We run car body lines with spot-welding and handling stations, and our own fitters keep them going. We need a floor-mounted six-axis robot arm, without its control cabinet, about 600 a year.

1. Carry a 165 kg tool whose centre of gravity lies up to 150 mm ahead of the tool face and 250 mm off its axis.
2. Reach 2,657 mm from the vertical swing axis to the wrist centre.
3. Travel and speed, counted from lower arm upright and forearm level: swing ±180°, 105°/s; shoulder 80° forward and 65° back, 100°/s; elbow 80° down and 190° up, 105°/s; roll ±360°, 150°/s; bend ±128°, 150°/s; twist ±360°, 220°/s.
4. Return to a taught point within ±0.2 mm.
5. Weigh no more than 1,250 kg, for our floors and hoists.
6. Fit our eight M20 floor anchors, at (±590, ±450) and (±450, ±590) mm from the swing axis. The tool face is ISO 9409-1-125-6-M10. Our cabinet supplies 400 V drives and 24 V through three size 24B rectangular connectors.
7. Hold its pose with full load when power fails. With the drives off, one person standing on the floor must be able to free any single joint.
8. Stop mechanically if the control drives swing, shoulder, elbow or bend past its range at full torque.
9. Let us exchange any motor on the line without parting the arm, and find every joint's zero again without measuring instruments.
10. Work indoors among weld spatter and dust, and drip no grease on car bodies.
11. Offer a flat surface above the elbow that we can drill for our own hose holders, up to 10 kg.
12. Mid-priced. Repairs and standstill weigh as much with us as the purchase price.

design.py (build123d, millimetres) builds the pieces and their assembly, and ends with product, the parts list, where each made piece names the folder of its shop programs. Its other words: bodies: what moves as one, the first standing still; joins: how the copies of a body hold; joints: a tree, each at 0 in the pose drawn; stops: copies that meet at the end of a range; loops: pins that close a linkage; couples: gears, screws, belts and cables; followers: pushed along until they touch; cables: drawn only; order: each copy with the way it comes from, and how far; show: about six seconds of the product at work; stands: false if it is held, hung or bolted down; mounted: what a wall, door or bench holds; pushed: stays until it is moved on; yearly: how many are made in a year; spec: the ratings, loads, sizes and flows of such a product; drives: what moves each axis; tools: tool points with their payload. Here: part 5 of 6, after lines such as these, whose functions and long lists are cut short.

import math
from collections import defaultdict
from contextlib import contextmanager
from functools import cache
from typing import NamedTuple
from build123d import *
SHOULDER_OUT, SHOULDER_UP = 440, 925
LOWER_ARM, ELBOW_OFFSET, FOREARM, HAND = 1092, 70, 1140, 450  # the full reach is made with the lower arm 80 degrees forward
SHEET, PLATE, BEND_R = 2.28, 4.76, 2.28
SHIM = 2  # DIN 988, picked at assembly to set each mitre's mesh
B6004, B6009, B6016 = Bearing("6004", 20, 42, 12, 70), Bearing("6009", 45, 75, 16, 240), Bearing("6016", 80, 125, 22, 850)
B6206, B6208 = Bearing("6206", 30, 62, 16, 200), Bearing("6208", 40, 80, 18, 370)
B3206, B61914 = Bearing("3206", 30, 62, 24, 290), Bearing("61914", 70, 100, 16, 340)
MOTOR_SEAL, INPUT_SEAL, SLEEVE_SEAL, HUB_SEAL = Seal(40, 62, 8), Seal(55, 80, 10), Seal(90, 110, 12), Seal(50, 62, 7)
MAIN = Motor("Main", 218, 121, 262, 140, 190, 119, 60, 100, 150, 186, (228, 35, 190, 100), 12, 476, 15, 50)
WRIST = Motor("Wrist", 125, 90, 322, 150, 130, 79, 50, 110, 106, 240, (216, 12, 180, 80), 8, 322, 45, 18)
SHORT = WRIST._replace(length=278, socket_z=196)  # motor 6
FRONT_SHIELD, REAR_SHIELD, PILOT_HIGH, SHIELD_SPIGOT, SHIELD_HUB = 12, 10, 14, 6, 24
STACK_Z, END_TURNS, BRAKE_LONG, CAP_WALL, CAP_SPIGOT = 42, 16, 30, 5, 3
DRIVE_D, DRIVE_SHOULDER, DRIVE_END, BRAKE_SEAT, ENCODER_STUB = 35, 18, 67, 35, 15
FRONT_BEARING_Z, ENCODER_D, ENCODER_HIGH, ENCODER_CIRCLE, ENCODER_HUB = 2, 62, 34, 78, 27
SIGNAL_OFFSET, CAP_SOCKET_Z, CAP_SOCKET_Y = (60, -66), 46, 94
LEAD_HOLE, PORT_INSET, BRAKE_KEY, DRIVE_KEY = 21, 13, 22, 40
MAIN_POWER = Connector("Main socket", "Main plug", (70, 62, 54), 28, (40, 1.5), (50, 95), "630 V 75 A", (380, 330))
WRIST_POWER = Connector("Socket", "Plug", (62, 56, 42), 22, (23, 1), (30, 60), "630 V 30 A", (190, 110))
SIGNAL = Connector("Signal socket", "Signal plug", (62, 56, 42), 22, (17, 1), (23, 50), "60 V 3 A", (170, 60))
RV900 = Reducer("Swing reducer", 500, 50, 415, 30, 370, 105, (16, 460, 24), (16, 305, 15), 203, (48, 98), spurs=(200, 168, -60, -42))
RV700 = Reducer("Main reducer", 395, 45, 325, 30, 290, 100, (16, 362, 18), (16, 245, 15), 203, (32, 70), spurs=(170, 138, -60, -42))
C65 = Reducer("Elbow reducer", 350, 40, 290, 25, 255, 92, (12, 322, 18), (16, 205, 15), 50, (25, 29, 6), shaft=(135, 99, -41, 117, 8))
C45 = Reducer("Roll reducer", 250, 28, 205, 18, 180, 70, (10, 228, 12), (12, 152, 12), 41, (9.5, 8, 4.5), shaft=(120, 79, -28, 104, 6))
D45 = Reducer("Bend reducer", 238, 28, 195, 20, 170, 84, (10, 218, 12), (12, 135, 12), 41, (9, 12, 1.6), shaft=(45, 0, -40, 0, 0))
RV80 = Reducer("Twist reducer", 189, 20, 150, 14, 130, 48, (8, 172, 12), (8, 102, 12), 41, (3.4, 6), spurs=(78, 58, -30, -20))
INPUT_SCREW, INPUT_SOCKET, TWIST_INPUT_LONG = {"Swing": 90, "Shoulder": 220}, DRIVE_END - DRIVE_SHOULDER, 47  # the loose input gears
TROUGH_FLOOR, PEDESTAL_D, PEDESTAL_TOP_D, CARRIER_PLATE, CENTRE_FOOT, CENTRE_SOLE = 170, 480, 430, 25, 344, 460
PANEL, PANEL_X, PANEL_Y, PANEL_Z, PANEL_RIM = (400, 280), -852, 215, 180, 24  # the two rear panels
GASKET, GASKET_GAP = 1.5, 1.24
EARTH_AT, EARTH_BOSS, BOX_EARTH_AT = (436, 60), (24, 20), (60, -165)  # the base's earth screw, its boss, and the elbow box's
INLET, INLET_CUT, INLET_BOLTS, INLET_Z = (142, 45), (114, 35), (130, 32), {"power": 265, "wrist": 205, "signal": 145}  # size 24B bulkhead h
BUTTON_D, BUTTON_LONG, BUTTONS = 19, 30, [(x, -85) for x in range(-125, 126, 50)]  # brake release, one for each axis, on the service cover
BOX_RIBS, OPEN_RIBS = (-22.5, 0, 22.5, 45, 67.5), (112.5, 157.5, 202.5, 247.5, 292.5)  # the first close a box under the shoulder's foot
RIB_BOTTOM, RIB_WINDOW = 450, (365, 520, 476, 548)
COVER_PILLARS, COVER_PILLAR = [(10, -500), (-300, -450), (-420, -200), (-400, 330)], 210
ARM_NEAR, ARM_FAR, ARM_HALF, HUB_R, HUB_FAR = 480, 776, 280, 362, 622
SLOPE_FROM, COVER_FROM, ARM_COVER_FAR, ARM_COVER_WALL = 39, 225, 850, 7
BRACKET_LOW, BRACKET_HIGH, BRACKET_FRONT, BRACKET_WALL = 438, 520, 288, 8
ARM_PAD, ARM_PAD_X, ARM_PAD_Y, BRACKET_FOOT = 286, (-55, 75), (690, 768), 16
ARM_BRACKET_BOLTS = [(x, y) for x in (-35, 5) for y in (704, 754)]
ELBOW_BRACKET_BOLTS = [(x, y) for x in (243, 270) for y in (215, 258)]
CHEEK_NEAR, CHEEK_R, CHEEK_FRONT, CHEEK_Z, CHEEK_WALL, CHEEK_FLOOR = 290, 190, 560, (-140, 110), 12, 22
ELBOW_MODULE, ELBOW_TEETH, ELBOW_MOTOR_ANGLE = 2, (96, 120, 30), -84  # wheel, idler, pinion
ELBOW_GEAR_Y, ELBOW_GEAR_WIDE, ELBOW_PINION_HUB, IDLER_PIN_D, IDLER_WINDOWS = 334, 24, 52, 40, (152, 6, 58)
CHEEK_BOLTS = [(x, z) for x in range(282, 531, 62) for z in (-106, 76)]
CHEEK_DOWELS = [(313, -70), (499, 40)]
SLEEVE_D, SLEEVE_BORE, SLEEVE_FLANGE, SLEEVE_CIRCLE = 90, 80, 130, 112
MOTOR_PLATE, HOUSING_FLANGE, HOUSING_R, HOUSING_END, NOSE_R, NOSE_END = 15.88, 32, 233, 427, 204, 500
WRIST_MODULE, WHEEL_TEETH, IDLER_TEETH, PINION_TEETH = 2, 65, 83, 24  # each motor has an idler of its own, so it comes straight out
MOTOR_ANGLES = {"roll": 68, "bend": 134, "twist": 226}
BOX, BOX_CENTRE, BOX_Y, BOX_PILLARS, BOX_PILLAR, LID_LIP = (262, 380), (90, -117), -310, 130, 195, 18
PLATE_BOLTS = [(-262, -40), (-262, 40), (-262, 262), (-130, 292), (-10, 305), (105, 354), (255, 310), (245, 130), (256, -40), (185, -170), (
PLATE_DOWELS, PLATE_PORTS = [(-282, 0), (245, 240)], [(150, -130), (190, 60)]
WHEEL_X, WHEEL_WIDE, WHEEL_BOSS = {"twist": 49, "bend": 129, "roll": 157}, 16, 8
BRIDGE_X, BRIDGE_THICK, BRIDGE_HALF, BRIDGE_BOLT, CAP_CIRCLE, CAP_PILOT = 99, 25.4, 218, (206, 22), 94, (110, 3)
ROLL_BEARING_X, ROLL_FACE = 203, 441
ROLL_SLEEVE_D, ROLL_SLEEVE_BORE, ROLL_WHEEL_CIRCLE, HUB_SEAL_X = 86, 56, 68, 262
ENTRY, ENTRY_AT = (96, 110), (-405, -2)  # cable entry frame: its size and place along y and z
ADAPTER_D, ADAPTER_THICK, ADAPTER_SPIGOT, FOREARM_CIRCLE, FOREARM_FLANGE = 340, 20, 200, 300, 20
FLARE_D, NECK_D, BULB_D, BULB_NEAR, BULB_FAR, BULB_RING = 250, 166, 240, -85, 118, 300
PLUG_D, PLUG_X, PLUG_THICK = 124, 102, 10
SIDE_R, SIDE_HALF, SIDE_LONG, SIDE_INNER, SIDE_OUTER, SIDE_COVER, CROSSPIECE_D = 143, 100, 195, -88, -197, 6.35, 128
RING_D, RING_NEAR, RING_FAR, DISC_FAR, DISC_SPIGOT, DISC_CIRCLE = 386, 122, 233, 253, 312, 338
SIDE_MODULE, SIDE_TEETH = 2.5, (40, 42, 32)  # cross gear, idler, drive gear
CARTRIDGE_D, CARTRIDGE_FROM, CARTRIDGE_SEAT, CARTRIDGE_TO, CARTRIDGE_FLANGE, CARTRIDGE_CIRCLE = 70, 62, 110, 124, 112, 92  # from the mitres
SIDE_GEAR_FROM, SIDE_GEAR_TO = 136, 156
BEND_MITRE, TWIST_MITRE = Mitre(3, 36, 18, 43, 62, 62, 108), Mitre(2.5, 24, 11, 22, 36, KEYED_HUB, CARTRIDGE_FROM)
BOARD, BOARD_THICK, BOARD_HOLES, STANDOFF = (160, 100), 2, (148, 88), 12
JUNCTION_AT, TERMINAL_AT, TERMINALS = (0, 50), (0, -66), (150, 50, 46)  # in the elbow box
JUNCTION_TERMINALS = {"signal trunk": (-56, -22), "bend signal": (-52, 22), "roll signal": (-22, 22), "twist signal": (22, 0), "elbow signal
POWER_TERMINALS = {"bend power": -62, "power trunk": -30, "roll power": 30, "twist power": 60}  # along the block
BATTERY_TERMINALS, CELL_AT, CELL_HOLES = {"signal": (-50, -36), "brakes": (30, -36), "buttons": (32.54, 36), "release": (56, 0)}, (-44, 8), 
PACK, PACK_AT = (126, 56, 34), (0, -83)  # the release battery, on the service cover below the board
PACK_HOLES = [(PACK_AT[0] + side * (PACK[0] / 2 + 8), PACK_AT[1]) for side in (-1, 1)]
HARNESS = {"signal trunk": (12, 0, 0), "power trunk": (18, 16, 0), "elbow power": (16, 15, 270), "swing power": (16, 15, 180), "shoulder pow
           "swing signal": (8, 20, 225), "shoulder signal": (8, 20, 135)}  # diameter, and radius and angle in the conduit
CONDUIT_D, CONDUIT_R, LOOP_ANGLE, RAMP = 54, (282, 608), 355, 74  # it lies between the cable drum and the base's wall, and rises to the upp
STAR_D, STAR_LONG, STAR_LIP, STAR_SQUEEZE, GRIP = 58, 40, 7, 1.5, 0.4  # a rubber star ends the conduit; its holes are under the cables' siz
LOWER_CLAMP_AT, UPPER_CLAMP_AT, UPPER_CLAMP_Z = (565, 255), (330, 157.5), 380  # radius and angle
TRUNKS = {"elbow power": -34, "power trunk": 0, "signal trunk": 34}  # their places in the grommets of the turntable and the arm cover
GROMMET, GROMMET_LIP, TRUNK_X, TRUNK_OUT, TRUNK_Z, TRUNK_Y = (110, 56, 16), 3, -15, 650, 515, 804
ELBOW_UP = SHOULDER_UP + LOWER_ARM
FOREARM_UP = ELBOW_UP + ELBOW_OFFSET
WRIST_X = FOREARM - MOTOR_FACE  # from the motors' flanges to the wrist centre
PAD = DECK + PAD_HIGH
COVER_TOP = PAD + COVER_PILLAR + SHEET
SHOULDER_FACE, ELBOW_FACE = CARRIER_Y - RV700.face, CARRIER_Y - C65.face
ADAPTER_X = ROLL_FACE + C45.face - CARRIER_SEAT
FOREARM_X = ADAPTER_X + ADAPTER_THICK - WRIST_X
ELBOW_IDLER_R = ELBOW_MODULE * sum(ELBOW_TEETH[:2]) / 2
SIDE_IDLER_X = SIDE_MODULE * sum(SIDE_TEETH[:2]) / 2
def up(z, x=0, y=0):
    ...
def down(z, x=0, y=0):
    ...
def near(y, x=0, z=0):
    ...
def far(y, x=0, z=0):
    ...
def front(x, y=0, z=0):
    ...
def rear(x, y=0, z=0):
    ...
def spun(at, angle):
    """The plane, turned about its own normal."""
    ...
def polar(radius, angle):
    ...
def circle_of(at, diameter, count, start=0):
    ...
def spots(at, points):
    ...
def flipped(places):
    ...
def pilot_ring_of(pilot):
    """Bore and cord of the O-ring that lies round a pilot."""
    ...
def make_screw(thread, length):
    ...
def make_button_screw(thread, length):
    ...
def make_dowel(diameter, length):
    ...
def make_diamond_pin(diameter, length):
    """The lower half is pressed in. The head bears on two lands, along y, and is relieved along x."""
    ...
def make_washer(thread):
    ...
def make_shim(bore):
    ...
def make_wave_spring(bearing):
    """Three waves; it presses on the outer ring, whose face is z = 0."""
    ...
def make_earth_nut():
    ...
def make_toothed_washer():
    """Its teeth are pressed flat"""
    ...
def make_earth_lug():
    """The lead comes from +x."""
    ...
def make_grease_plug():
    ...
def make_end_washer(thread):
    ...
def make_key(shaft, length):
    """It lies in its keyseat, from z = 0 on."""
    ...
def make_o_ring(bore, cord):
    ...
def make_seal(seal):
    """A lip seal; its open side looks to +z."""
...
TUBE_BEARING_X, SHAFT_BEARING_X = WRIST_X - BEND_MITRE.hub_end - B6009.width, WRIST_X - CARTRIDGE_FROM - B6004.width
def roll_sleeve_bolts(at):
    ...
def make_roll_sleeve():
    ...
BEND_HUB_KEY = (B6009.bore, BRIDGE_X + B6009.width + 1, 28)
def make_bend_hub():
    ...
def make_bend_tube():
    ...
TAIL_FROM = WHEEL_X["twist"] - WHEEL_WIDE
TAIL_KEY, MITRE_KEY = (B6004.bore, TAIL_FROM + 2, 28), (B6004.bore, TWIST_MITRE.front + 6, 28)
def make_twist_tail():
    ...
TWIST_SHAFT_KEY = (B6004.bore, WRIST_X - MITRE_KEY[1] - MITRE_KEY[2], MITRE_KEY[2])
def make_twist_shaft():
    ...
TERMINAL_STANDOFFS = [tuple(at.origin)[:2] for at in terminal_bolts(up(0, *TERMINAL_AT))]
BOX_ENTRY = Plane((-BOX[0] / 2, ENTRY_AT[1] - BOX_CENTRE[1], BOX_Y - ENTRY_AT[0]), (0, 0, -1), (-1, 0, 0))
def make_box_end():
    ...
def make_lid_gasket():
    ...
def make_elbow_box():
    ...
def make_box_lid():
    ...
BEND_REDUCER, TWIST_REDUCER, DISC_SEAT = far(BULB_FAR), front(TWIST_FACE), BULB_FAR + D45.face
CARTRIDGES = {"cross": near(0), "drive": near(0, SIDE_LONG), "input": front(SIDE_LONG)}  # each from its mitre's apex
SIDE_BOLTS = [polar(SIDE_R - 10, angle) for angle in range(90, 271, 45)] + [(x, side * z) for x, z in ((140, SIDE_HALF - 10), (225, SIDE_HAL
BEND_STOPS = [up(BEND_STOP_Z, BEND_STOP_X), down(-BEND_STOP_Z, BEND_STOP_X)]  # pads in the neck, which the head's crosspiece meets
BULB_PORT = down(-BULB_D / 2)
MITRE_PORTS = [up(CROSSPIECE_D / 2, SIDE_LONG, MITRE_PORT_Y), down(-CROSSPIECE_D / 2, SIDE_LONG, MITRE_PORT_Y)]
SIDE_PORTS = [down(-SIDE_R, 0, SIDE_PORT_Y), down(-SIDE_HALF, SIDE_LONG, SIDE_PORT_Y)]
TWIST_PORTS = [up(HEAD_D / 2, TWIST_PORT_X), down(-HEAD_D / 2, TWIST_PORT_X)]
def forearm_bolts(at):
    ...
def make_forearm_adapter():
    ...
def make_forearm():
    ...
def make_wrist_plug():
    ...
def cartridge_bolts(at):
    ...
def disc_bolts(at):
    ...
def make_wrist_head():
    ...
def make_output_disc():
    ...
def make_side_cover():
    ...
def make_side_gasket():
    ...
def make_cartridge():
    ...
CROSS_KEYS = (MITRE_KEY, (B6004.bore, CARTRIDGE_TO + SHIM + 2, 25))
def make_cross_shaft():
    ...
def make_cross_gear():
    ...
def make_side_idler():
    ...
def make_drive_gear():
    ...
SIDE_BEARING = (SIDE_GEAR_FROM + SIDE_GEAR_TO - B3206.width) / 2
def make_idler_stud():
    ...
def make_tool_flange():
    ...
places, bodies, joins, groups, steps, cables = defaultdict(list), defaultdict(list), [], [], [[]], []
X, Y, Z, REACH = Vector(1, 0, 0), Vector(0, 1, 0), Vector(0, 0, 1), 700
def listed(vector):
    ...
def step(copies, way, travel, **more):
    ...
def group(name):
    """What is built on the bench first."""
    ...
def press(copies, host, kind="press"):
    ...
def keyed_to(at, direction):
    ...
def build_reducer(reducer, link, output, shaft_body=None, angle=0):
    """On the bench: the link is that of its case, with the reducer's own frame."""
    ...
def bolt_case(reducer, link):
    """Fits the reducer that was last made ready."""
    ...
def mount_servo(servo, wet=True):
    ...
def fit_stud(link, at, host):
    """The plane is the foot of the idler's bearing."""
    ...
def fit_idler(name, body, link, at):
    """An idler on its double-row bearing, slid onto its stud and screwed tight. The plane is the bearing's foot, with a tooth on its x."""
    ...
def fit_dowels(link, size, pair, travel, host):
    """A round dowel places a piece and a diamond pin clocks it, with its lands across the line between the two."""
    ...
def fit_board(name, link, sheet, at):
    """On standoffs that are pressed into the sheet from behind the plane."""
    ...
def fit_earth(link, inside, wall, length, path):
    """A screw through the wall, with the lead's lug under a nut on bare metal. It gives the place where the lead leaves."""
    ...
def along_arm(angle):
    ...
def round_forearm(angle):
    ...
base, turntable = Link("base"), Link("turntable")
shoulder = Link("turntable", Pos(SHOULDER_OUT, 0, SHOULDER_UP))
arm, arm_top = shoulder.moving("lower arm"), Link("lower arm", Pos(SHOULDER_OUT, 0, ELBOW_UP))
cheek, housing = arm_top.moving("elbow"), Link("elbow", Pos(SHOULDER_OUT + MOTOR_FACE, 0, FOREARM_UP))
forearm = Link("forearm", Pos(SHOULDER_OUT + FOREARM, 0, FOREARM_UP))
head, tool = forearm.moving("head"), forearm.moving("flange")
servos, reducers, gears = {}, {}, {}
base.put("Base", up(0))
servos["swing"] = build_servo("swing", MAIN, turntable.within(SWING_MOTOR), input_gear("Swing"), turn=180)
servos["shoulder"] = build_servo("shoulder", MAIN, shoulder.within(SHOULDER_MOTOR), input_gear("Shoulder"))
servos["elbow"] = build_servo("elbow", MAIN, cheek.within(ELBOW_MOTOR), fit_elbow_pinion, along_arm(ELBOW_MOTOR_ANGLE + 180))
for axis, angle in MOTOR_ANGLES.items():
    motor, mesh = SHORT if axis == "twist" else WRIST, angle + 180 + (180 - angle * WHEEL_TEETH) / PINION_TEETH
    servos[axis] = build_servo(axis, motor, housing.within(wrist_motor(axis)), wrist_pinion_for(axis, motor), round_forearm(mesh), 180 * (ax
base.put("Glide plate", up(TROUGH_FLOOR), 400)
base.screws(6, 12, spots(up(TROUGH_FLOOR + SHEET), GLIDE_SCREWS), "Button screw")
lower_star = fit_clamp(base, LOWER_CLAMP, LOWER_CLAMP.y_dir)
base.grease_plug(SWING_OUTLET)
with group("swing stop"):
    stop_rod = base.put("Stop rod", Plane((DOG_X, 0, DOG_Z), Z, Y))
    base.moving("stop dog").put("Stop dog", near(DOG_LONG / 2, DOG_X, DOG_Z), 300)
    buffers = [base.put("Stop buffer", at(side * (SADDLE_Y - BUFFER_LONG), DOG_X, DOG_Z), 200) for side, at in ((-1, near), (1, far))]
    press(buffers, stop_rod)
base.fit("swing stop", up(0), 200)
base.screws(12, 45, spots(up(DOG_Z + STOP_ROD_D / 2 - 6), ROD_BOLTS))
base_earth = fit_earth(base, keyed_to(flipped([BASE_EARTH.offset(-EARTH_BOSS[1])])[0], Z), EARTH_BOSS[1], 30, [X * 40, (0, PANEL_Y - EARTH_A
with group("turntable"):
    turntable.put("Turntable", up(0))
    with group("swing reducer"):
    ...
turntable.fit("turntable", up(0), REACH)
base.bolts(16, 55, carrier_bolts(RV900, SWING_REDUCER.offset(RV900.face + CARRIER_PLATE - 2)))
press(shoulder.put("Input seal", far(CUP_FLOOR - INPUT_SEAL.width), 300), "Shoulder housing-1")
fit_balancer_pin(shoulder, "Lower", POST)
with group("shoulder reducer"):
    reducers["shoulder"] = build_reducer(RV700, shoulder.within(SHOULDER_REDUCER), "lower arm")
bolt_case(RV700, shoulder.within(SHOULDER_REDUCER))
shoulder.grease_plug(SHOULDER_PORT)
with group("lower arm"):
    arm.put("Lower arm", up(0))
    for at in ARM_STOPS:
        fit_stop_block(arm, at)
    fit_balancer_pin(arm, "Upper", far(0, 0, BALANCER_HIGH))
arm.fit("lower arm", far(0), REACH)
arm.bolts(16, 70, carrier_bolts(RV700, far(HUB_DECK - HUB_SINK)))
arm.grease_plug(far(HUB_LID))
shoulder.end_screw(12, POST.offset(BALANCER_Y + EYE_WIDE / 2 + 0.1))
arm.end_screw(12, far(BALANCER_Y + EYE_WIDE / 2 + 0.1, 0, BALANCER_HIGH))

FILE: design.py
# ---------------------------------------------------------------- axis 3
with group("cheek"):
    cheek.put("Elbow cheek", up(0))
    idler_link = cheek.moving("elbow idler").within(keyed_to(far(ELBOW_GEAR_Y, *ELBOW_IDLER_AT), along_arm(ELBOW_MOTOR_ANGLE + 180 + 180 / ELBOW_TEETH[1])))
    with group("elbow idler"):
        gears["elbow idler"] = idler_link.put("Elbow idler", up(0))
        inner, outer = idler_link.moving("elbow").bearing(B3206, up(0), 60, "elbow idler")
        press(outer, gears["elbow idler"])
    step(["@elbow idler"], Y, 0, path=[listed(Y * -1.5), listed(along_arm(ELBOW_MOTOR_ANGLE) * -ELBOW_IDLER_R), listed(Y * 200)])
    press(["Elbow cheek-1", inner], cheek.put("Idler pin", far(CHEEK_NEAR, *ELBOW_IDLER_AT), -200))
    press(cheek.put("Sleeve seal", far(CHEEK_NEAR + 2), -60), "Elbow cheek-1")
    with group("elbow reducer"):
        reducers["elbow"] = build_reducer(C65, cheek.within(ELBOW_REDUCER), "lower arm", "elbow input", -ELBOW_MOTOR_ANGLE)
        wheel = cheek.moving("elbow input").within(keyed_to(far(ELBOW_GEAR_Y), along_arm(ELBOW_MOTOR_ANGLE)))
        gears["elbow"] = wheel.put("Elbow wheel", up(0), -100)
        wheel.screws(8, 35, elbow_wheel().cuts[0].places)
    bolt_case(C65, cheek.within(ELBOW_REDUCER))
    mount_servo(servos["elbow"])
    for port in CHEEK_PORTS:
        cheek.grease_plug(port)

# ---------------------------------------------------------------- axes 4 to 6
with group("head"):
    head.put("Wrist head", up(0))
    side_idler_seat = spun(near(-SIDE_BEARING, SIDE_IDLER_X), 180 / SIDE_TEETH[1])
    fit_stud(head, side_idler_seat, "Wrist head-1")
    cross, drive, twist = (head.moving(f"twist {name}").within(spun(at, 180 / TWIST_MITRE.teeth * (name == "input"))) for name, at in CARTRIDGES.items())
    for name, link in zip(CARTRIDGES, (cross, drive, twist)):
        with group(f"{name} cartridge"):
            cartridge = head.put("Cartridge", CARTRIDGES[name])
            shaft = link.put("Cross shaft", up(0), 200)
            for at, travel in ((up(CARTRIDGE_FROM), -100), (up(CARTRIDGE_TO - B6004.width), 100)):
                inner, outer = link.bearing(B6004, at, travel, "head")
                press(inner, shaft)
                press(outer, cartridge)
            link.shim(B6004.bore, down(CARTRIDGE_FROM))
            link.shim(B6004.bore, up(CARTRIDGE_TO))
            press([link.key(*key) for key in CROSS_KEYS], shaft)
            gears[f"{name} mitre"] = link.put("Twist mitre gear", up(0), -100)
            link.end_screw(8, down(TWIST_MITRE.front))

    def fit_cartridge(name):
        head.fit(f"{name} cartridge", CARTRIDGES[name], 400)
        head.screws(8, 20, cartridge_bolts(CARTRIDGES[name].offset(CARTRIDGE_TO - 6)))

    fit_cartridge("input")
    fit_cartridge("drive")
    gears["drive"] = drive.put("Drive gear", up(CARTRIDGE_TO + SHIM), 200)
    drive.end_screw(8, up(SIDE_GEAR_TO))
    gears["twist input"] = twist.put("Twist input gear", up(CARTRIDGE_TO + SHIM), 200)
    twist.screws(8, 35, up(CARTRIDGE_TO + SHIM + TWIST_INPUT_LONG))
    with group("twist reducer"):
        reducers["twist"] = build_reducer(RV80, head.within(TWIST_REDUCER), "flange")
    bolt_case(RV80, head.within(TWIST_REDUCER))
    tool.put("Tool flange", front(0), 200)
    tool.screws(8, 20, carrier_bolts(RV80, front(HAND - 9)))
    for port in MITRE_PORTS + SIDE_PORTS + TWIST_PORTS:
        head.grease_plug(port)

with group("upper arm"):
    housing.put("Elbow housing", up(0))
    sleeve, tube, inner_shaft = (housing.moving(body).within(front(0)) for body in ("roll sleeve", "bend tube", "twist shaft"))
    with group("roll reducer"):
        reducers["roll"] = build_reducer(C45, housing.within(front(ROLL_FACE)), "forearm", "roll sleeve")
        sleeve.put("Roll sleeve", up(0), -100)
        sleeve.screws(8, 25, roll_sleeve_bolts(down(ROLL_SLEEVE_TO - 10)))
        press(sleeve.put("Hub seal", down(HUB_SEAL_X + HUB_SEAL.width), -400), "Roll sleeve-1")
    bolt_case(C45, housing.within(front(ROLL_FACE)))
    inner, outer = sleeve.bearing(B6016, up(ROLL_BEARING_X), -400, "elbow")
    press(inner, "Roll sleeve-1")
    press(outer, "Elbow housing-1")
    gears["roll"] = sleeve.put("Roll wheel", down(WHEEL_X["roll"] + WHEEL_WIDE + WHEEL_BOSS), 400)
    sleeve.screws(8, 35, circle_of(down(WHEEL_X["roll"]), ROLL_WHEEL_CIRCLE, 6))

    def fit_wrist_idler(axis):
        angle = MOTOR_ANGLES[axis]
        at = keyed_to(idler_seat(axis), round_forearm(angle + 180 + (180 + angle * WHEEL_TEETH) / IDLER_TEETH))
        fit_stud(housing, at, "Elbow housing-1")
        gears[f"{axis} first idler"] = fit_idler("Wrist idler", f"{axis} first idler", housing, at)

    fit_wrist_idler("roll")
    adapter = housing.moving("forearm").within(front(ADAPTER_X))
    adapter.put("Forearm adapter", up(0), 100)
    adapter.bolts(12, 40, carrier_bolts(C45, up(ADAPTER_THICK + 5)))
    forearm.put("Forearm", up(0), 200, front(0))
    for at in BEND_STOPS:
        press(forearm.put("Stop pad", at, 40), "Forearm-1", "glue")
    for at in forearm_bolts(front(FOREARM_X + FOREARM_FLANGE - 10)):  # they come in from the side, behind the bulb
        step([forearm.place("Painted screw M10x30", at)], X, 0, path=[listed(X * 60), listed((0, 2 * at.origin.Y, 2 * at.origin.Z))])
    with group("bend shaft"):
        hub = tube.put("Bend hub", up(0))
        press(tube.put("Bend tube", up(0), 100), hub)
        inner, front_outer = tube.bearing(B6009, up(TUBE_BEARING_X), 100, "forearm")
        tube.shim(B6009.bore, up(TUBE_BEARING_X + B6009.width))
        gears["bend pinion"] = tube.put("Bend mitre pinion", spun(down(WRIST_X), 180 / BEND_MITRE.teeth), -100)
        press([inner, gears["bend pinion"]], "Bend tube-1")
    tube.fit("bend shaft", up(0), 1200)
    press(front_outer, "Forearm-1")
    press(tube.key(*BEND_HUB_KEY), hub)
    gears["bend"] = tube.put("Bend wheel", up(BRIDGE_X + B6009.width), -400)
    fit_wrist_idler("bend")
    fit_dowels(housing, "8x20", spots(rear(LEDGE_X + 10), BRIDGE_DOWELS), 300, "Elbow housing-1")
    with group("bridge"):
        housing.put("Bearing bridge", front(BRIDGE_FROM))
        housing.wave_spring(B6009, front(BRIDGE_X + B6009.width))
        inner, _ = tube.bearing(B6009, up(BRIDGE_X), -60, "elbow")  # it floats: the front bearing alone places the tube
    housing.fit("bridge", rear(0), 300)
    press(inner, hub)
    housing.screws(8, 40, spots(rear(BRIDGE_FROM), BRIDGE_BOLTS))
    tube.put("Lock nut", down(BRIDGE_X), 300)
    with group("twist shaft"):
        tail = inner_shaft.put("Twist tail", up(0))
        front_end = inner_shaft.within(spun(up(0), 180 / TWIST_MITRE.teeth))
        press(front_end.put("Twist shaft", up(0), 100), tail)
        inner, outer = inner_shaft.bearing(B6004, up(SHAFT_BEARING_X), 100, "bend tube")
        inner_shaft.shim(B6004.bore, up(SHAFT_BEARING_X + B6004.width))
        press([inner, front_end.key(*TWIST_SHAFT_KEY)], "Twist shaft-1")
        gears["shaft mitre"] = front_end.put("Twist mitre gear", down(WRIST_X), -100)
        front_end.end_screw(8, up(WRIST_X - TWIST_MITRE.front))
    inner_shaft.fit("twist shaft", up(0), 1200)
    press(outer, gears["bend pinion"])
    with group("bearing cap"):
        housing.put("Bearing cap", front(0))
        housing.wave_spring(B6004, front(CAP_BEARING_X + B6004.width))
        inner, _ = inner_shaft.bearing(B6004, up(CAP_BEARING_X), -60, "elbow")  # it floats too
    housing.fit("bearing cap", rear(0), 300)
    press(inner, tail)
    housing.screws(6, 20, circle_of(rear(BRIDGE_X - 10), CAP_CIRCLE, 4, 45))
    inner_shaft.shim(B6004.bore, down(CAP_BEARING_X))
    press(inner_shaft.key(*TAIL_KEY), tail)
    gears["twist"] = inner_shaft.put("Twist wheel", up(TAIL_FROM), -300)
    inner_shaft.end_screw(8, down(TAIL_FROM))
    fit_wrist_idler("twist")
    fit_dowels(housing, "8x20", flipped(spots(front(MOTOR_PLATE + 10), PLATE_DOWELS)), 100, "Elbow housing-1")
    housing.put("Motor plate", front(0), -100)  # on anaerobic flange sealant, so that the dowelled faces stay metal to metal
    housing.grease_plug([rear(0, *port) for port in PLATE_PORTS])
    housing.screws(8, 20, flipped(spots(front(8.5), PLATE_BOLTS)))
    for axis in MOTOR_ANGLES:
        mount_servo(servos[axis])

    press(forearm.put("Wrist plug", front(PLUG_X - PLUG_THICK), 100), "Forearm-1")  # with retaining compound, which also seals it
    forearm.grease_plug(front(PLUG_X))
    forearm.grease_plug(BULB_PORT)
    _, outer = head.bearing(B61914, far(BULB_NEAR), -100, "forearm")  # the floating bearing: the cross cartridge's nose slides into it
    press(outer, "Forearm-1")
    head.fit("head", front(0), 500)
    head.o_ring(pilot_ring_of(CARTRIDGE_D), CARTRIDGES["cross"].offset(CARTRIDGE_SEAT))
    fit_cartridge("cross")
    gears["cross"] = cross.put("Cross gear", up(CARTRIDGE_TO + SHIM), 200)
    cross.end_screw(8, up(SIDE_GEAR_TO))
    gears["side idler"] = fit_idler("Side idler", "twist idler", head, side_idler_seat)
    head.put("Side gasket", near(SIDE_OUTER), 100)
    head.put("Side cover", near(SIDE_OUTER - GASKET_GAP), 100)
    head.screws(6, 16, spots(near(SIDE_OUTER - GASKET_GAP - SIDE_COVER), SIDE_BOLTS), "Button screw")
    with group("bend reducer"):
        reducers["bend"] = build_reducer(D45, forearm.within(BEND_REDUCER), "head", "bend input")
        crown = forearm.moving("bend input")
        crown.shim(DRIVE_D, near(BULB_FAR + D45.shaft[2]))
        press(crown.within(BEND_REDUCER).key(DRIVE_D, 2 - D45_REACH, BRAKE_KEY), reducers["bend"][2])
        gears["bend crown"] = crown.put("Bend mitre crown", far(0), -100)
        crown.end_screw(12, near(BULB_FAR - D45_REACH - 0.5))
    bolt_case(D45, forearm.within(BEND_REDUCER))
    head.put("Output disc", far(0), 200)
    head.bolts(12, 40, carrier_bolts(D45, far(DISC_SEAT + 20)))
    head.screws(10, 30, disc_bolts(far(DISC_FAR - 10)), "Painted screw")

    fit_dowels(cheek, "16x36", [far(CHEEK_NEAR - 18, *point) for point in CHEEK_DOWELS], 100, "Elbow housing-1")
    cheek.fit("cheek", far(0), REACH)
    cheek.bolts(16, 50, [far(TROUGH_NEAR - 2, *point) for point in CHEEK_BOLTS])
cheek.fit("upper arm", near(0), REACH)
arm_top.bolts(16, 50, carrier_bolts(C65, far(ARM_SEAT_BACK - 2)))
arm_top.o_ring(pilot_ring_of(SLEEVE_D), far(ARM_SEAT_BACK - 2))
arm_top.put("Cable sleeve", far(ARM_SEAT_BACK - 2), REACH)
arm_top.screws(6, 20, sleeve_bolts(far(ARM_SEAT_BACK + 6)))

# ---------------------------------------------------------------- harness, boxes and covers
for servo in servos.values():
    for kind, at in servo.plugs[::-1]:
        servo.link.put(kind.plug, at, 20)
box = housing.within(BOX_FLOOR)
with group("elbow box"):
    box.put("Elbow box", up(0))
    for side in (-1, 1):
        press(box.put("Box end", Plane((0, side * (BOX[1] / 2 - SHEET), 0), (-side, 0, 0), (0, side, 0)), 40), "Elbow box-1", "weld")
    fit_board("Junction board", box, "Elbow box-1", up(0, *JUNCTION_AT))
    press(box.put("Standoff", spots(up(0), TERMINAL_STANDOFFS), -40), "Elbow box-1")
    box.put("Terminal block", up(STANDOFF, *TERMINAL_AT), 300)
    box.screws(3, 10, spots(up(STANDOFF + 4), TERMINAL_STANDOFFS))
    box_earth = fit_earth(box, spun(up(SHEET, *BOX_EARTH_AT), 90), SHEET, 12, [Y * -300])
    press(box.put("Entry frame", BOX_ENTRY, 40), "Elbow box-1", "snap")
box.fit("elbow box", up(0), 300)
box.put("Box pillar", spots(up(SHEET), BOX_POSTS), 300)
with group("box lid"):
    lid = box.put("Box lid", down(BOX_PILLAR + 2 * SHEET))
    press(box.put("Lid gasket", down(BOX_PILLAR + SHEET), 40), lid, "glue")
box.fit("box lid", up(0), 100)
box.screws(8, 16, spots(up(BOX_PILLAR + 2 * SHEET), BOX_POSTS), "Button screw")
cheek.put("Elbow bracket", up(0), 200)
cheek.screws(10, 90, spots(up(BRACKET_HIGH - 10), ELBOW_BRACKET_BOLTS), "Painted screw")
arm_top.put("Arm bracket", up(0), 300)
arm_top.screws(10, 35, spots(up(ARM_PAD + BRACKET_FOOT - 2), ARM_BRACKET_BOLTS), "Painted screw")
arm.put("Lower cover", near(ARM_FAR + SHEET), -100)
arm.screws(6, 12, [far(ARM_FAR + SHEET, *point) for point in LOWER_COVER_BOLTS], "Button screw")
with group("arm cover"):
    arm.put("Arm cover", up(0))
    arm.put("Trunk grommet", COVER_ENTRY, 80, near(0))
arm.fit("arm cover", far(0), 200)
arm.screws(6, 80, [far(ARM_COVER_FAR - 6, *point) for point in ARM_COVER_BOLTS])
turntable.put("Cover pillar", spots(up(PAD), COVER_PILLARS), 300)
with group("turntable cover"):
    turntable.put("Turntable cover", down(COVER_TOP))
    press(turntable.put("Cover wall", up(0), -300), "Turntable cover-1", "weld")
turntable.fit("turntable cover", up(0), 400)
turntable.screws(8, 16, spots(up(COVER_TOP), COVER_PILLARS), "Button screw")
with group("connector plate"):
    base.put("Connector plate", CONNECTOR_PANEL.offset(GASKET_GAP))
    inlets = dict(zip(INLET_Z, inlet_places(CONNECTOR_PANEL.offset(GASKET_GAP + PLATE))))
    for kind, at in inlets.items():
        base.put(f"{kind.title()} inlet", at, 60)
        base.screws(4, 10, inlet_bolts(at.offset(5)))
with group("service cover"):
    battery_board = flipped([SERVICE_PANEL.offset(GASKET_GAP + SHEET)])[0]
    cover, buttons = base.put("Service cover", SERVICE_PANEL.offset(GASKET_GAP)), spots(SERVICE_PANEL.offset(GASKET_GAP + SHEET), BUTTONS)
    fit_board("Battery board", base, cover, battery_board)
    press(base.put("Standoff", spots(battery_board, PACK_HOLES), -40), cover)
    base.put("Release battery", spots(battery_board.offset(STANDOFF), [PACK_AT])[0], 300)
    base.screws(3, 10, spots(battery_board.offset(STANDOFF + 4), PACK_HOLES))
    press(base.put("Release button", buttons, 60), cover, "snap")
for name, panel, thick in (("connector plate", CONNECTOR_PANEL, PLATE), ("service cover", SERVICE_PANEL, SHEET)):
    base.put("Panel gasket", panel, 100)
    base.fit(name, panel, 100)
    base.screws(6, 16 if thick == PLATE else 12, spots(panel.offset(GASKET_GAP + thick), PANEL_BOLTS))


# ================================================================ harness
def bent(body, corners, d):
    """Points and directions along straight runs, joined by bends of a little over three diameters' radius."""
    corners = [Vector(corner) for corner in corners]
    ways = [(b - a).normalized() for a, b in zip(corners, corners[1:])]
    points = [(corners[0], ways[0])]
    for corner, before, after in zip(corners[1:], ways, ways[1:]):
        half, radius = math.radians(before.get_angle(after)) / 2, 3.15 * d
        if half > 0.01:
            points += [(corner - before * (radius * math.tan(half)), before), (corner + after * (radius * math.tan(half)), after)]
    return [[body, listed(point), listed(way)] for point, way in points + [(corners[-1], ways[-1])]]


def round_drum(body, start, end, radii, heights):
    """Points round axis 1, between two angles; radius and height each change smoothly from their first value to their second."""
    def point(t):
        share = (1 - math.cos(math.pi * t)) / 2
        return Vector(*polar(radii[0] + share * (radii[1] - radii[0]), start + t * (end - start)), heights[0] + share * (heights[1] - heights[0]))
    count = math.ceil(abs(end - start) / 15)
    return [[body, listed(point(k / count)), listed((point(k / count + 1e-4) - point(k / count - 1e-4)).normalized())] for k in range(count + 1)]


def lay(d, through, finish="black rubber"):
    cables.append({"d": d, "finish": finish, "through": through})


def plug_of(cable):
    """Where the cable leaves its plug, and the way that it goes."""
    axis, kind = cable.split()
    connector, at = servos[axis].plugs[kind == "signal"]
    at = servos[axis].link.world(at.offset(connector.plug_size[1]))
    return at.origin, at.z_dir


def along_star(body, star, by):
    return [body, listed(star.offset(by).origin), listed(star.z_dir)]


def conduit_path():
    """Axis 1's loop lies flat on the glide plate: along the base's wall, in a half circle of 163 radius to the cable drum, round that and up to the turntable.
    The half circle travels 57 degrees either way, and 74 to 320 degrees of the drum are wound."""
    (inner, outer), z, (low_r, low_angle), (high_r, high_angle) = CONDUIT_R, TROUGH_FLOOR + SHEET + CONDUIT_D / 2, LOWER_CLAMP_AT, UPPER_CLAMP_AT
    wall, foot, outward = low_angle + 40, high_angle + RAMP, Vector(*polar(1, LOOP_ANGLE))
    ahead, middle, radius = Z.cross(outward), outward * ((inner + outer) / 2) + Z * z, (outer - inner) / 2
    loop = [["base", listed(middle + outward * (radius * c) + ahead * (radius * s)), listed(ahead * c - outward * s)] for c, s in (polar(1, angle) for angle in (45, 90, 135))]
    return [along_star("base", lower_star, STAR_LONG / 2), *round_drum("base", low_angle, wall, (low_r, outer), (lower_star.origin.Z, z))[1:], *round_drum("base", wall, LOOP_ANGLE, (outer, outer), (z, z))[1:], *loop,
            *round_drum("turntable", LOOP_ANGLE, foot, (inner, inner), (z, z)), *round_drum("turntable", foot, high_angle + 4, (inner, high_r), (z, upper_star.origin.Z))[1:-1], along_star("turntable", upper_star, -STAR_LONG / 2)]


def through_drum(cable):
    """From its inlet to the lower clamp, through the conduit, and out of the upper clamp."""
    d, (left, above) = HARNESS[cable][0], polar(*HARNESS[cable][1:])
    kind = lambda name: "wrist" if name == "power trunk" else "power" if "power" in name else "signal"
    lane = [name for name in HARNESS if kind(name) == kind(cable)].index(cable)
    start, z = inlets[kind(cable)].offset(-24).origin + Y * (35 - 35 * lane), lower_star.origin.Z
    middle = bent("base", [(-600, PANEL_Y, z + 20), (-420, PANEL_Y, z + 20), (-420, -150, z), lower_star.offset(-110).origin, lower_star.offset(-STAR_LONG / 2).origin], CONDUIT_D)[1:]
    bundle = []
    for body, point, way in middle + conduit_path() + [along_star("turntable", upper_star, STAR_LONG / 2)]:
        side = Z.cross(Vector(way)).normalized()
        bundle.append([body, listed(Vector(point) + side * left + Vector(way).cross(side) * above), way])
    entry = Vector(bundle[0][1])
    return bent("base", [start, start + X * 35, entry - X * 125, entry], d)[:-1] + bundle


def onward(through, body, corners, d):
    """Carries a cable on from its last point, which it leaves straight ahead."""
    return through + bent(body, [through[-1][1], *corners], d)[1:]


def ahead(through, by):
    return Vector(*through[-1][1]) + Vector(*through[-1][2]) * by


def into_box(cable):
    """From outside the entry frame to the terminal block or the junction board."""
    y, z, _ = ENTRY_HOLES[cable]
    across_box, high = BOX_ENTRY.origin.Y + z, BOX_ENTRY.origin.Z - y
    if cable in POWER_TERMINALS:
        x, side = POWER_TERMINALS[cable], TERMINAL_AT[1] + TERMINALS[1] / 2
        corners = [(x, across_box, high), (x, side + 30, 45), (x, side, 45)]
    else:
        x, y, _ = Vector(*JUNCTION_AT) + JUNCTION_TERMINALS[cable]
        corners = [(x, across_box, high), *([(x, y, max(high, 70))] if abs(y - across_box) > 1 else []), (x, y, STANDOFF + BOARD_THICK + 9)]
    return [box.point(*corner) for corner in corners]


def at_frame(cable, x):
    y, z, _ = ENTRY_HOLES[cable]
    return Vector(x, ENTRY_AT[0] + y, FOREARM_UP + ENTRY_AT[1] + z)


def over_deck(cable, riser, z):
    """Up through the deck's window, under the cover."""
    through = through_drum(cable)
    return through, [ahead(through, 35), (*riser, through[-1][1][2]), (*riser, z)]


lay(CONDUIT_D, conduit_path(), "black plastic")  # polyurethane conduit, 50 bore
for cable, x in (("swing signal", -290), ("swing power", -345)):
    d, (end, _) = HARNESS[cable][0], plug_of(cable)
    through, corners = over_deck(cable, (x, end.Y + 6), end.Z)
    lay(d, onward(through, "turntable", [*corners, end - X * 60, end], d))
for cable, riser, z, r, last in (("shoulder signal", (-290, 285), 625, 282, 12), ("shoulder power", (-340, 300), 665, 305, -3)):  # round motor 1, on the well's floor
    d, (end, way) = HARNESS[cable][0], plug_of(cable)
    (through, corners), floor, bend = over_deck(cable, riser, z), WELL_CAST + d / 2 + 0.5, end + way * (3.4 * d)
    descent = round_drum("turntable", 108, 50, (r, r), (z, floor))
    through = onward(through, "turntable", [*corners, Vector(descent[0][1]) - Vector(descent[0][2]) * 50, descent[0][1]], d) + descent[1:] + round_drum("turntable", 50, last, (r, r), (floor, floor))[1:]
    lay(d, onward(through, "turntable", [ahead(through, 20), (bend.X, bend.Y, floor), bend, end], d))
for cable, x in TRUNKS.items():
    d, lane, out, through = HARNESS[cable][0], SHOULDER_OUT + 0.6 * x, TRUNK_X + x, through_drum(cable)
    window, way = Vector(*polar(sum(RIB_WINDOW[:2]) / 2 - x, OPEN_RIBS[0]), TRUNK_Z), Vector(*polar(1, OPEN_RIBS[0] - 90))
    through = onward(through, "turntable", [ahead(through, 40), window - way * 55, window + way * ((out - window.X) / way.X), (out, TRUNK_OUT + 40, TRUNK_Z)], d)
    entry = arm.world(COVER_ENTRY).origin + X * x
    through += [["turntable", [out + 110, 900, 600], [0.7, 0.4, 0.6]], ["lower arm", [entry.X - 70, 900, 860], [0.5, -0.3, 0.8]]]  # the slack for axis 2
    through += bent("lower arm", [entry - Z * 60, entry + Z * 200, (lane, TRUNK_Y, ELBOW_UP), (lane, ELBOW_FACE, ELBOW_UP)], d)
    if cable in ENTRY_HOLES:
        corners = [(lane, 0, at_frame(cable, lane).Z), at_frame(cable, lane), *into_box(cable)]
    else:
        end, way = plug_of(cable)
        corners = [end + way * 90, end]
    lay(d, through + bent("elbow", [(lane, CHEEK_NEAR, ELBOW_UP), (lane, CHEEK_NEAR - 60, ELBOW_UP), *corners], d))
MOTOR_GAP = (MOTOR_SPOTS["roll"][0] + MOTOR_SPOTS["bend"][0]) / 2
for cable, (_, _, d) in ENTRY_HOLES.items():
    if cable not in TRUNKS:
        (start, _), (axis, kind) = plug_of(cable), cable.split()
        frame = at_frame(cable, 500 if kind == "power" else 470)
        if axis == "elbow":
            corners = [(start.X, start.Y, frame.Z), (frame.X, start.Y - 120, frame.Z)]
        elif axis == "twist":
            corners = [(start.X, start.Y, frame.Z)]
        else:  # down the gap between the two upper motors
            corners = [(start.X, MOTOR_GAP, start.Z), (start.X + (60 if axis == "roll" else -20), MOTOR_GAP, frame.Z)]
        lay(d, bent("elbow", [start, *corners, frame, *into_box(cable)], d))
for servo in servos.values():  # inside each motor: winding with its thermistor, brake, encoder
    motor, local = servo.motor, lambda corners: [servo.link.point(*corner) for corner in corners]
    foot, z, winding, coil = motor.half - 8, motor.socket_z, motor.stator / 2 - 14, motor.brake / 2 - 12
    lay(7, bent(servo.link.body, local([(0, foot, z), (0, winding, z), (0, winding, STACK_Z + motor.stack + END_TURNS)]), 7))
    lay(3, bent(servo.link.body, local([(6, foot, z), (6, coil, z), (6, coil, motor.length - SHIELD_HUB - BRAKE_LONG)]), 3))
    top, (x, y) = motor.length + CAP_SPIGOT + ENCODER_HIGH, encoder_lead_hole(motor)
    if motor is MAIN:
        corners = [(SIGNAL_OFFSET[0], foot, z + SIGNAL_OFFSET[1]), (SIGNAL_OFFSET[0], 150, z + SIGNAL_OFFSET[1]), (-6, 150, z), (-6, 82, z), (x, y, z + 10), (x, y, top + 20), (0, 10, top + 20)]
    else:
        corners = [(0, CAP_SOCKET_Y - 8, motor.length + CAP_SOCKET_Z), (0, 60, motor.length + CAP_SOCKET_Z), (0, 10, top + 20)]
    lay(4, bent(servo.link.body, local([*corners, (0, 10, top)]), 4))
on_board = lambda header, x=0: spots(battery_board.offset(STANDOFF + BOARD_THICK + 12), [BATTERY_TERMINALS[header]])[0].origin + Y * x
for kind, end, x in (("signal", on_board("signal"), -735), ("power", on_board("brakes", -6), -755), ("wrist", on_board("brakes", 12), -775)):  # they hang in a loop, so that the cover can be laid aside
    start = inlets[kind].offset(-24).origin - Y * 50
    lay(6, bent("base", [start, (x, start.Y, start.Z), (x, start.Y - 40, 40), (x, end.Y - 160, 40), (x, end.Y - 160, end.Z), (x, end.Y, end.Z), end], 6))
for k, button in enumerate(buttons):
    start, end = button.offset(-BUTTON_LONG).origin, on_board("buttons", 5 * k - 10)
    lay(4, bent("base", [start, start + X * (20 + 3 * k), (start.X + 20 + 3 * k, end.Y, end.Z), end], 4))
start, end = spots(battery_board.offset(STANDOFF + PACK[2]), [(BATTERY_TERMINALS["release"][0], PACK_AT[1])])[0].origin, on_board("release")
lay(4, bent("base", [start, start + X * 20, (start.X + 20, end.Y, end.Z), end], 4))
start, end = inlets["power"].offset(-24).origin + Y * 50, base_earth.origin
lay(4, bent("base", [start, start + X * 40, end + Z * 70, end], 4), "green plastic")
x, side = BOX_EARTH_AT[0], TERMINAL_AT[1] - TERMINALS[1] / 2
lay(4, bent("elbow", [box_earth.origin, box_earth.offset(21).origin, box.point(x, side - 21, 45), box.point(x, side, 45)], 4), "green plastic")


if __name__ == "__main__":
    assembly = Compound(children=[
        places["Base"][0] * make_base(),  # Base-1
        *[place * make_motor_shaft(MAIN) for place in places["Main shaft"]],  # Main shaft
        *[place * make_rotor(MAIN) for place in places["Main rotor"]],  # Main rotor
        *[place * make_motor_body(MAIN) for place in places["Main body"]],  # Main body
        *[place * make_stator(MAIN) for place in places["Main stator"]],  # Main stator
        *[place * make_lead_grommet() for place in places["Lead grommet"]],  # Lead grommet
        *[place * make_socket(MAIN_POWER) for place in places["Main socket"]],  # Main socket
        *[place * make_socket(SIGNAL) for place in places["Signal socket"]],  # Signal socket
        *[place * make_socket(WRIST_POWER) for place in places["Socket"]],  # Socket
        *[place * make_rear_shield(MAIN) for place in places["Main rear shield"]],  # Main rear shield
        *[place * make_brake_body(MAIN) for place in places["Main brake"]],  # Main brake
        *[place * make_brake_disc(MAIN) for place in places["Main brake disc"]],  # Main brake disc
        *[place * make_front_shield(MAIN) for place in places["Main front shield"]],  # Main front shield
        *[place * make_seal(MOTOR_SEAL) for place in places["Motor seal"]],  # Motor seal
        *[place * make_encoder_body() for place in places["Encoder"]],  # Encoder
        *[place * make_encoder_disc() for place in places["Encoder disc"]],  # Encoder disc
        *[place * make_encoder_cap(MAIN) for place in places["Main encoder cap"]],  # Main encoder cap
        places["Swing input gear"][0] * make_main_input_gear("Swing"),  # Swing input gear-1
        places["Shoulder input gear"][0] * make_main_input_gear("Shoulder"),  # Shoulder input gear-1
        places["Elbow pinion"][0] * make_elbow_pinion(),  # Elbow pinion-1
        *[place * make_motor_shaft(WRIST) for place in places["Wrist shaft"]],  # Wrist shaft
        *[place * make_rotor(WRIST) for place in places["Wrist rotor"]],  # Wrist rotor

        *[place * make_motor_body(WRIST) for place in places["Wrist body"]],  # Wrist body
        *[place * make_stator(WRIST) for place in places["Wrist stator"]],  # Wrist stator
        *[place * make_rear_shield(WRIST) for place in places["Wrist rear shield"]],  # Wrist rear shield
        *[place * make_brake_body(WRIST) for place in places["Wrist brake"]],  # Wrist brake
        *[place * make_brake_disc(WRIST) for place in places["Wrist brake disc"]],  # Wrist brake disc
        *[place * make_front_shield(WRIST) for place in places["Wrist front shield"]],  # Wrist front shield
        *[place * make_encoder_cap(WRIST) for place in places["Wrist encoder cap"]],  # Wrist encoder cap
        *[place * make_wrist_pinion() for place in places["Wrist pinion"]],  # Wrist pinion
        *[place * make_pinion_spacer() for place in places["Pinion spacer"]],  # Pinion spacer
        *[place * make_wrist_idler() for place in places["Wrist idler"]],  # Wrist idler
        places["Short wrist shaft"][0] * make_motor_shaft(SHORT),  # Short wrist shaft-1
        places["Short wrist body"][0] * make_motor_body(SHORT),  # Short wrist body-1
        places["Glide plate"][0] * make_glide_plate(),  # Glide plate-1
        *[place * make_cable_star() for place in places["Cable star"]],  # Cable star
        *[place * make_cable_clamp() for place in places["Cable clamp"]],  # Cable clamp
        places["Stop rod"][0] * make_stop_rod(),  # Stop rod-1
        places["Stop dog"][0] * make_stop_dog(),  # Stop dog-1
        *[place * make_earth_lug() for place in places["Earth lug"]],  # Earth lug
        *[place * make_toothed_washer() for place in places["Toothed washer"]],  # Toothed washer
        *[place * make_earth_nut() for place in places["Earth nut"]],  # Earth nut
        places["Turntable"][0] * make_turntable(),  # Turntable-1
        places["Swing reducer case"][0] * make_reducer_case(RV900),  # Swing reducer case-1
        places["Swing reducer carrier"][0] * make_reducer_carrier(RV900),  # Swing reducer carrier-1
        places["Cable drum"][0] * make_cable_drum(),  # Cable drum-1
        *[place * make_trunk_grommet() for place in places["Trunk grommet"]],  # Trunk grommet
        places["Main reducer case"][0] * make_reducer_case(RV700),  # Main reducer case-1
        places["Main reducer carrier"][0] * make_reducer_carrier(RV700),  # Main reducer carrier-1
        *[place * make_grease_plug() for place in places["Grease plug"]],  # Grease plug
        places["Shoulder housing"][0] * make_shoulder_housing(),  # Shoulder housing-1
        *[place * make_deck_rib() for place in places["Deck rib"]],  # Deck rib
        places["Input seal"][0] * make_seal(INPUT_SEAL),  # Input seal-1
        places["Lower balancer pin"][0] * make_balancer_pin("Lower"),  # Lower balancer pin-1
        *[place * make_buffer() for place in places["Stop buffer"]],  # Stop buffer
        *[place * make_stop_block() for place in places["Stop block"]],  # Stop block
        *[place * make_stop_pad() for place in places["Stop pad"]],  # Stop pad
        places["Lower arm"][0] * make_lower_arm(),  # Lower arm-1
        places["Upper balancer pin"][0] * make_balancer_pin("Upper"),  # Upper balancer pin-1
        places["Gas spring cylinder"][0] * make_spring_cylinder(),  # Gas spring cylinder-1
        places["Gas spring rod"][0] * make_spring_rod(),  # Gas spring rod-1
        places["Elbow cheek"][0] * make_elbow_cheek(),  # Elbow cheek-1
        places["Elbow idler"][0] * make_elbow_idler(),  # Elbow idler-1
        places["Idler pin"][0] * make_idler_pin(),  # Idler pin-1
        places["Sleeve seal"][0] * make_seal(SLEEVE_SEAL),  # Sleeve seal-1
        places["Elbow reducer case"][0] * make_reducer_case(C65),  # Elbow reducer case-1
        places["Elbow reducer carrier"][0] * make_reducer_carrier(C65),  # Elbow reducer carrier-1
        places["Elbow reducer shaft"][0] * make_reducer_shaft(C65),  # Elbow reducer shaft-1
        places["Elbow wheel"][0] * make_elbow_wheel(),  # Elbow wheel-1
        places["Wrist head"][0] * make_wrist_head(),  # Wrist head-1
        *[place * make_cartridge() for place in places["Cartridge"]],  # Cartridge
        *[place * make_cross_shaft() for place in places["Cross shaft"]],  # Cross shaft
        *[place * make_twist_mitre_gear() for place in places["Twist mitre gear"]],  # Twist mitre gear
        places["Drive gear"][0] * make_drive_gear(),  # Drive gear-1
        places["Twist input gear"][0] * make_twist_input_gear(),  # Twist input gear-1
        places["Twist reducer case"][0] * make_reducer_case(RV80),  # Twist reducer case-1
        places["Twist reducer carrier"][0] * make_reducer_carrier(RV80),  # Twist reducer carrier-1
        places["Tool flange"][0] * make_tool_flange(),  # Tool flange-1
        places["Elbow housing"][0] * make_elbow_housing(),  # Elbow housing-1
        places["Roll reducer case"][0] * make_reducer_case(C45),  # Roll reducer case-1
        places["Roll reducer carrier"][0] * make_reducer_carrier(C45),  # Roll reducer carrier-1
        places["Roll reducer shaft"][0] * make_reducer_shaft(C45),  # Roll reducer shaft-1
        places["Roll sleeve"][0] * make_roll_sleeve(),  # Roll sleeve-1
        places["Hub seal"][0] * make_seal(HUB_SEAL),  # Hub seal-1
        places["Roll wheel"][0] * make_roll_wheel(),  # Roll wheel-1
        places["Forearm adapter"][0] * make_forearm_adapter(),  # Forearm adapter-1
        places["Forearm"][0] * make_forearm(),  # Forearm-1
        places["Bend hub"][0] * make_bend_hub(),  # Bend hub-1
        places["Bend tube"][0] * make_bend_tube(),  # Bend tube-1
        places["Bend mitre pinion"][0] * make_bend_pinion(),  # Bend mitre pinion-1
        places["Bend wheel"][0] * make_bend_wheel(),  # Bend wheel-1
        places["Bearing bridge"][0] * make_bearing_bridge(),  # Bearing bridge-1
        places["Lock nut"][0] * make_lock_nut(),  # Lock nut-1
        places["Twist tail"][0] * make_twist_tail(),  # Twist tail-1
        places["Twist shaft"][0] * make_twist_shaft(),  # Twist shaft-1
        places["Bearing cap"][0] * make_bearing_cap(),  # Bearing cap-1
        places["Twist wheel"][0] * make_twist_wheel(),  # Twist wheel-1
        places["Motor plate"][0] * make_motor_plate(),  # Motor plate-1
        places["Wrist plug"][0] * make_wrist_plug(),  # Wrist plug-1
        places["Cross gear"][0] * make_cross_gear(),  # Cross gear-1
        *[place * make_idler_stud() for place in places["Idler stud"]],  # Idler stud
        places["Side idler"][0] * make_side_idler(),  # Side idler-1
        places["Side gasket"][0] * make_side_gasket(),  # Side gasket-1
        places["Side cover"][0] * make_side_cover(),  # Side cover-1
        places["Bend reducer case"][0] * make_reducer_case(D45),  # Bend reducer case-1
        places["Bend reducer carrier"][0] * make_reducer_carrier(D45),  # Bend reducer carrier-1
        places["Bend reducer shaft"][0] * make_reducer_shaft(D45),  # Bend reducer shaft-1
        places["Bend mitre crown"][0] * make_bend_crown(),  # Bend mitre crown-1
        places["Output disc"][0] * make_output_disc(),  # Output disc-1
        places["Cable sleeve"][0] * make_cable_sleeve(),  # Cable sleeve-1
        *[place * make_plug(MAIN_POWER) for place in places["Main plug"]],  # Main plug
        *[place * make_plug(SIGNAL) for place in places["Signal plug"]],  # Signal plug
        *[place * make_plug(WRIST_POWER) for place in places["Plug"]],  # Plug
        places["Elbow box"][0] * make_elbow_box(),  # Elbow box-1
        places["Junction board"][0] * make_junction_board(),  # Junction board-1
        places["Terminal block"][0] * make_terminal_block(),  # Terminal block-1
        places["Entry frame"][0] * make_entry_frame(),  # Entry frame-1
        *[place * make_pillar(BOX_PILLAR) for place in places["Box pillar"]],  # Box pillar
        *[place * make_box_end() for place in places["Box end"]],  # Box end
        places["Box lid"][0] * make_box_lid(),  # Box lid-1
        places["Lid gasket"][0] * make_lid_gasket(),  # Lid gasket-1
        places["Elbow bracket"][0] * make_elbow_bracket(),  # Elbow bracket-1
        places["Arm bracket"][0] * make_arm_bracket(),  # Arm bracket-1
        places["Lower cover"][0] * make_lower_cover(),  # Lower cover-1
        places["Arm cover"][0] * make_arm_cover(),  # Arm cover-1
        *[place * make_pillar(COVER_PILLAR) for place in places["Cover pillar"]],  # Cover pillar
        places["Turntable cover"][0] * make_turntable_cover(),  # Turntable cover-1
        places["Cover wall"][0] * make_cover_wall(),  # Cover wall-1
        places["Connector plate"][0] * make_connector_plate(),  # Connector plate-1
        places["Power inlet"][0] * make_inlet(),  # Power inlet-1
        places["Wrist inlet"][0] * make_inlet(),  # Wrist inlet-1
        places["Signal inlet"][0] * make_inlet(),  # Signal inlet-1
        *[place * make_release_button() for place in places["Release button"]],  # Release button
        places["Service cover"][0] * make_service_cover(),  # Service cover-1
        places["Battery board"][0] * make_battery_board(),  # Battery board-1
        places["Release battery"][0] * make_release_battery(),  # Release battery-1
        *[place * make_panel_gasket() for place in places["Panel gasket"]],  # Panel gasket
        *[place * make_inner_ring(B3206) for place in places["3206 inner ring"]],  # 3206 inner ring
        *[place * make_outer_ring(B3206) for place in places["3206 outer ring"]],  # 3206 outer ring
        *[place * make_inner_ring(B6004) for place in places["6004 inner ring"]],  # 6004 inner ring
        *[place * make_outer_ring(B6004) for place in places["6004 outer ring"]],  # 6004 outer ring
        *[place * make_inner_ring(B6009) for place in places["6009 inner ring"]],  # 6009 inner ring
        *[place * make_outer_ring(B6009) for place in places["6009 outer ring"]],  # 6009 outer ring
        places["6016 inner ring"][0] * make_inner_ring(B6016),  # 6016 inner ring-1
        places["6016 outer ring"][0] * make_outer_ring(B6016),  # 6016 outer ring-1
        *[place * make_inner_ring(B6206) for place in places["6206 inner ring"]],  # 6206 inner ring
        *[place * make_outer_ring(B6206) for place in places["6206 outer ring"]],  # 6206 outer ring
        *[place * make_inner_ring(B6208) for place in places["6208 inner ring"]],  # 6208 inner ring
        *[place * make_outer_ring(B6208) for place in places["6208 outer ring"]],  # 6208 outer ring
        places["61914 inner ring"][0] * make_inner_ring(B61914),  # 61914 inner ring-1
        places["61914 outer ring"][0] * make_outer_ring(B61914),  # 61914 outer ring-1
        places["6004 wave spring"][0] * make_wave_spring(B6004),  # 6004 wave spring-1
        places["6009 wave spring"][0] * make_wave_spring(B6009),  # 6009 wave spring-1
        *[place * make_wave_spring(B6206) for place in places["6206 wave spring"]],  # 6206 wave spring
        *[place * make_button_screw(6, 12) for place in places["Button screw M6x12"]],  # Button screw M6x12
        *[place * make_button_screw(6, 16) for place in places["Button screw M6x16"]],  # Button screw M6x16
        *[place * make_button_screw(8, 16) for place in places["Button screw M8x16"]],  # Button screw M8x16
        *[place * make_dowel(8, 20) for place in places["Dowel 8x20"]],  # Dowel 8x20
        *[place * make_dowel(16, 36) for place in places["Dowel 16x36"]],  # Dowel 16x36
        *[place * make_diamond_pin(8, 20) for place in places["Diamond pin 8x20"]],  # Diamond pin 8x20
        *[place * make_diamond_pin(16, 36) for place in places["Diamond pin 16x36"]],  # Diamond pin 16x36
        *[place * make_end_washer(6) for place in places["End washer M6"]],  # End washer M6
        *[place * make_end_washer(8) for place in places["End washer M8"]],  # End washer M8
        *[place * make_end_washer(12) for place in places["End washer M12"]],  # End washer M12
        *[place * make_key(20, 25) for place in places["Key 6x25 in 20"]],  # Key 6x25 in 20
        *[place * make_key(20, 28) for place in places["Key 6x28 in 20"]],  # Key 6x28 in 20
        *[place * make_key(20, 40) for place in places["Key 6x40 in 20"]],  # Key 6x40 in 20
        *[place * make_key(35, 22) for place in places["Key 10x22 in 35"]],  # Key 10x22 in 35
        places["Key 10x28 in 45"][0] * make_key(45, 28),  # Key 10x28 in 45-1
        *[place * make_key(35, 40) for place in places["Key 10x40 in 35"]],  # Key 10x40 in 35
        places["O-ring 72x2"][0] * make_o_ring(72, 2),  # O-ring 72x2-1
        places["O-ring 79x2"][0] * make_o_ring(79, 2),  # O-ring 79x2-1
        places["O-ring 92x2"][0] * make_o_ring(92, 2),  # O-ring 92x2-1
        *[place * make_o_ring(142, 3) for place in places["O-ring 142x3"]],  # O-ring 142x3
        *[place * make_o_ring(152, 3) for place in places["O-ring 152x3"]],  # O-ring 152x3
        places["O-ring 154x2"][0] * make_o_ring(154, 2),  # O-ring 154x2-1
        places["O-ring 166x3"][0] * make_o_ring(166, 3),  # O-ring 166x3-1
        places["O-ring 199x2"][0] * make_o_ring(199, 2),  # O-ring 199x2-1
        places["O-ring 206x3"][0] * make_o_ring(206, 3),  # O-ring 206x3-1
        places["O-ring 209x2"][0] * make_o_ring(209, 2),  # O-ring 209x2-1
        places["O-ring 266x3"][0] * make_o_ring(266, 3),  # O-ring 266x3-1
        places["O-ring 295x3"][0] * make_o_ring(295, 3),  # O-ring 295x3-1
        places["O-ring 330x3"][0] * make_o_ring(330, 3),  # O-ring 330x3-1
        places["O-ring 420x3"][0] * make_o_ring(420, 3),  # O-ring 420x3-1
        *[place * make_screw(10, 30) for place in places["Painted screw M10x30"]],  # Painted screw M10x30
        *[place * make_screw(10, 35) for place in places["Painted screw M10x35"]],  # Painted screw M10x35
        *[place * make_screw(10, 90) for place in places["Painted screw M10x90"]],  # Painted screw M10x90
        *[place * make_screw(3, 8) for place in places["Screw M3x8"]],  # Screw M3x8
        *[place * make_screw(3, 10) for place in places["Screw M3x10"]],  # Screw M3x10
        *[place * make_screw(4, 10) for place in places["Screw M4x10"]],  # Screw M4x10
        *[place * make_screw(4, 12) for place in places["Screw M4x12"]],  # Screw M4x12
        *[place * make_screw(5, 12) for place in places["Screw M5x12"]],  # Screw M5x12
        *[place * make_screw(5, 20) for place in places["Screw M5x20"]],  # Screw M5x20
        *[place * make_screw(5, 35) for place in places["Screw M5x35"]],  # Screw M5x35
        *[place * make_screw(6, 12) for place in places["Screw M6x12"]],  # Screw M6x12
        *[place * make_screw(6, 16) for place in places["Screw M6x16"]],  # Screw M6x16
        *[place * make_screw(6, 20) for place in places["Screw M6x20"]],  # Screw M6x20
        *[place * make_screw(6, 25) for place in places["Screw M6x25"]],  # Screw M6x25
        places["Screw M6x30"][0] * make_screw(6, 30),  # Screw M6x30-1
        *[place * make_screw(6, 40) for place in places["Screw M6x40"]],  # Screw M6x40
        *[place * make_screw(6, 45) for place in places["Screw M6x45"]],  # Screw M6x45
        *[place * make_screw(6, 80) for place in places["Screw M6x80"]],  # Screw M6x80
        *[place * make_screw(8, 20) for place in places["Screw M8x20"]],  # Screw M8x20
        *[place * make_screw(8, 25) for place in places["Screw M8x25"]],  # Screw M8x25
        *[place * make_screw(8, 35) for place in places["Screw M8x35"]],  # Screw M8x35
        *[place * make_screw(8, 40) for place in places["Screw M8x40"]],  # Screw M8x40
        *[place * make_screw(10, 45) for place in places["Screw M10x45"]],  # Screw M10x45
        *[place * make_screw(12, 25) for place in places["Screw M12x25"]],  # Screw M12x25
        *[place * make_screw(12, 30) for place in places["Screw M12x30"]],  # Screw M12x30
        *[place * make_screw(12, 40) for place in places["Screw M12x40"]],  # Screw M12x40
        *[place * make_screw(12, 45) for place in places["Screw M12x45"]],  # Screw M12x45
        *[place * make_screw(12, 60) for place in places["Screw M12x60"]],  # Screw M12x60
        places["Screw M12x90"][0] * make_screw(12, 90),  # Screw M12x90-1
        places["Screw M12x220"][0] * make_screw(12, 220),  # Screw M12x220-1
        *[place * make_screw(16, 50) for place in places["Screw M16x50"]],  # Screw M16x50
        *[place * make_screw(16, 55) for place in places["Screw M16x55"]],  # Screw M16x55
        *[place * make_screw(16, 70) for place in places["Screw M16x70"]],  # Screw M16x70
        *[place * make_screw(16, 75) for place in places["Screw M16x75"]],  # Screw M16x75
        *[place * make_screw(16, 80) for place in places["Screw M16x80"]],  # Screw M16x80
        *[place * make_shim(20) for place in places["Shim 20x28"]],  # Shim 20x28
        places["Shim 35x45"][0] * make_shim(35),  # Shim 35x45-1
        places["Shim 45x55"][0] * make_shim(45),  # Shim 45x55-1
        *[place * make_standoff() for place in places["Standoff"]],  # Standoff
        *[place * make_washer(12) for place in places["Washer M12"]],  # Washer M12
        *[place * make_washer(16) for place in places["Washer M16"]],  # Washer M16
    ])


# ================================================================ product
ORANGE, BROWN, BLACK = "#f28a2e paint", "#a8472a paint", "black paint"
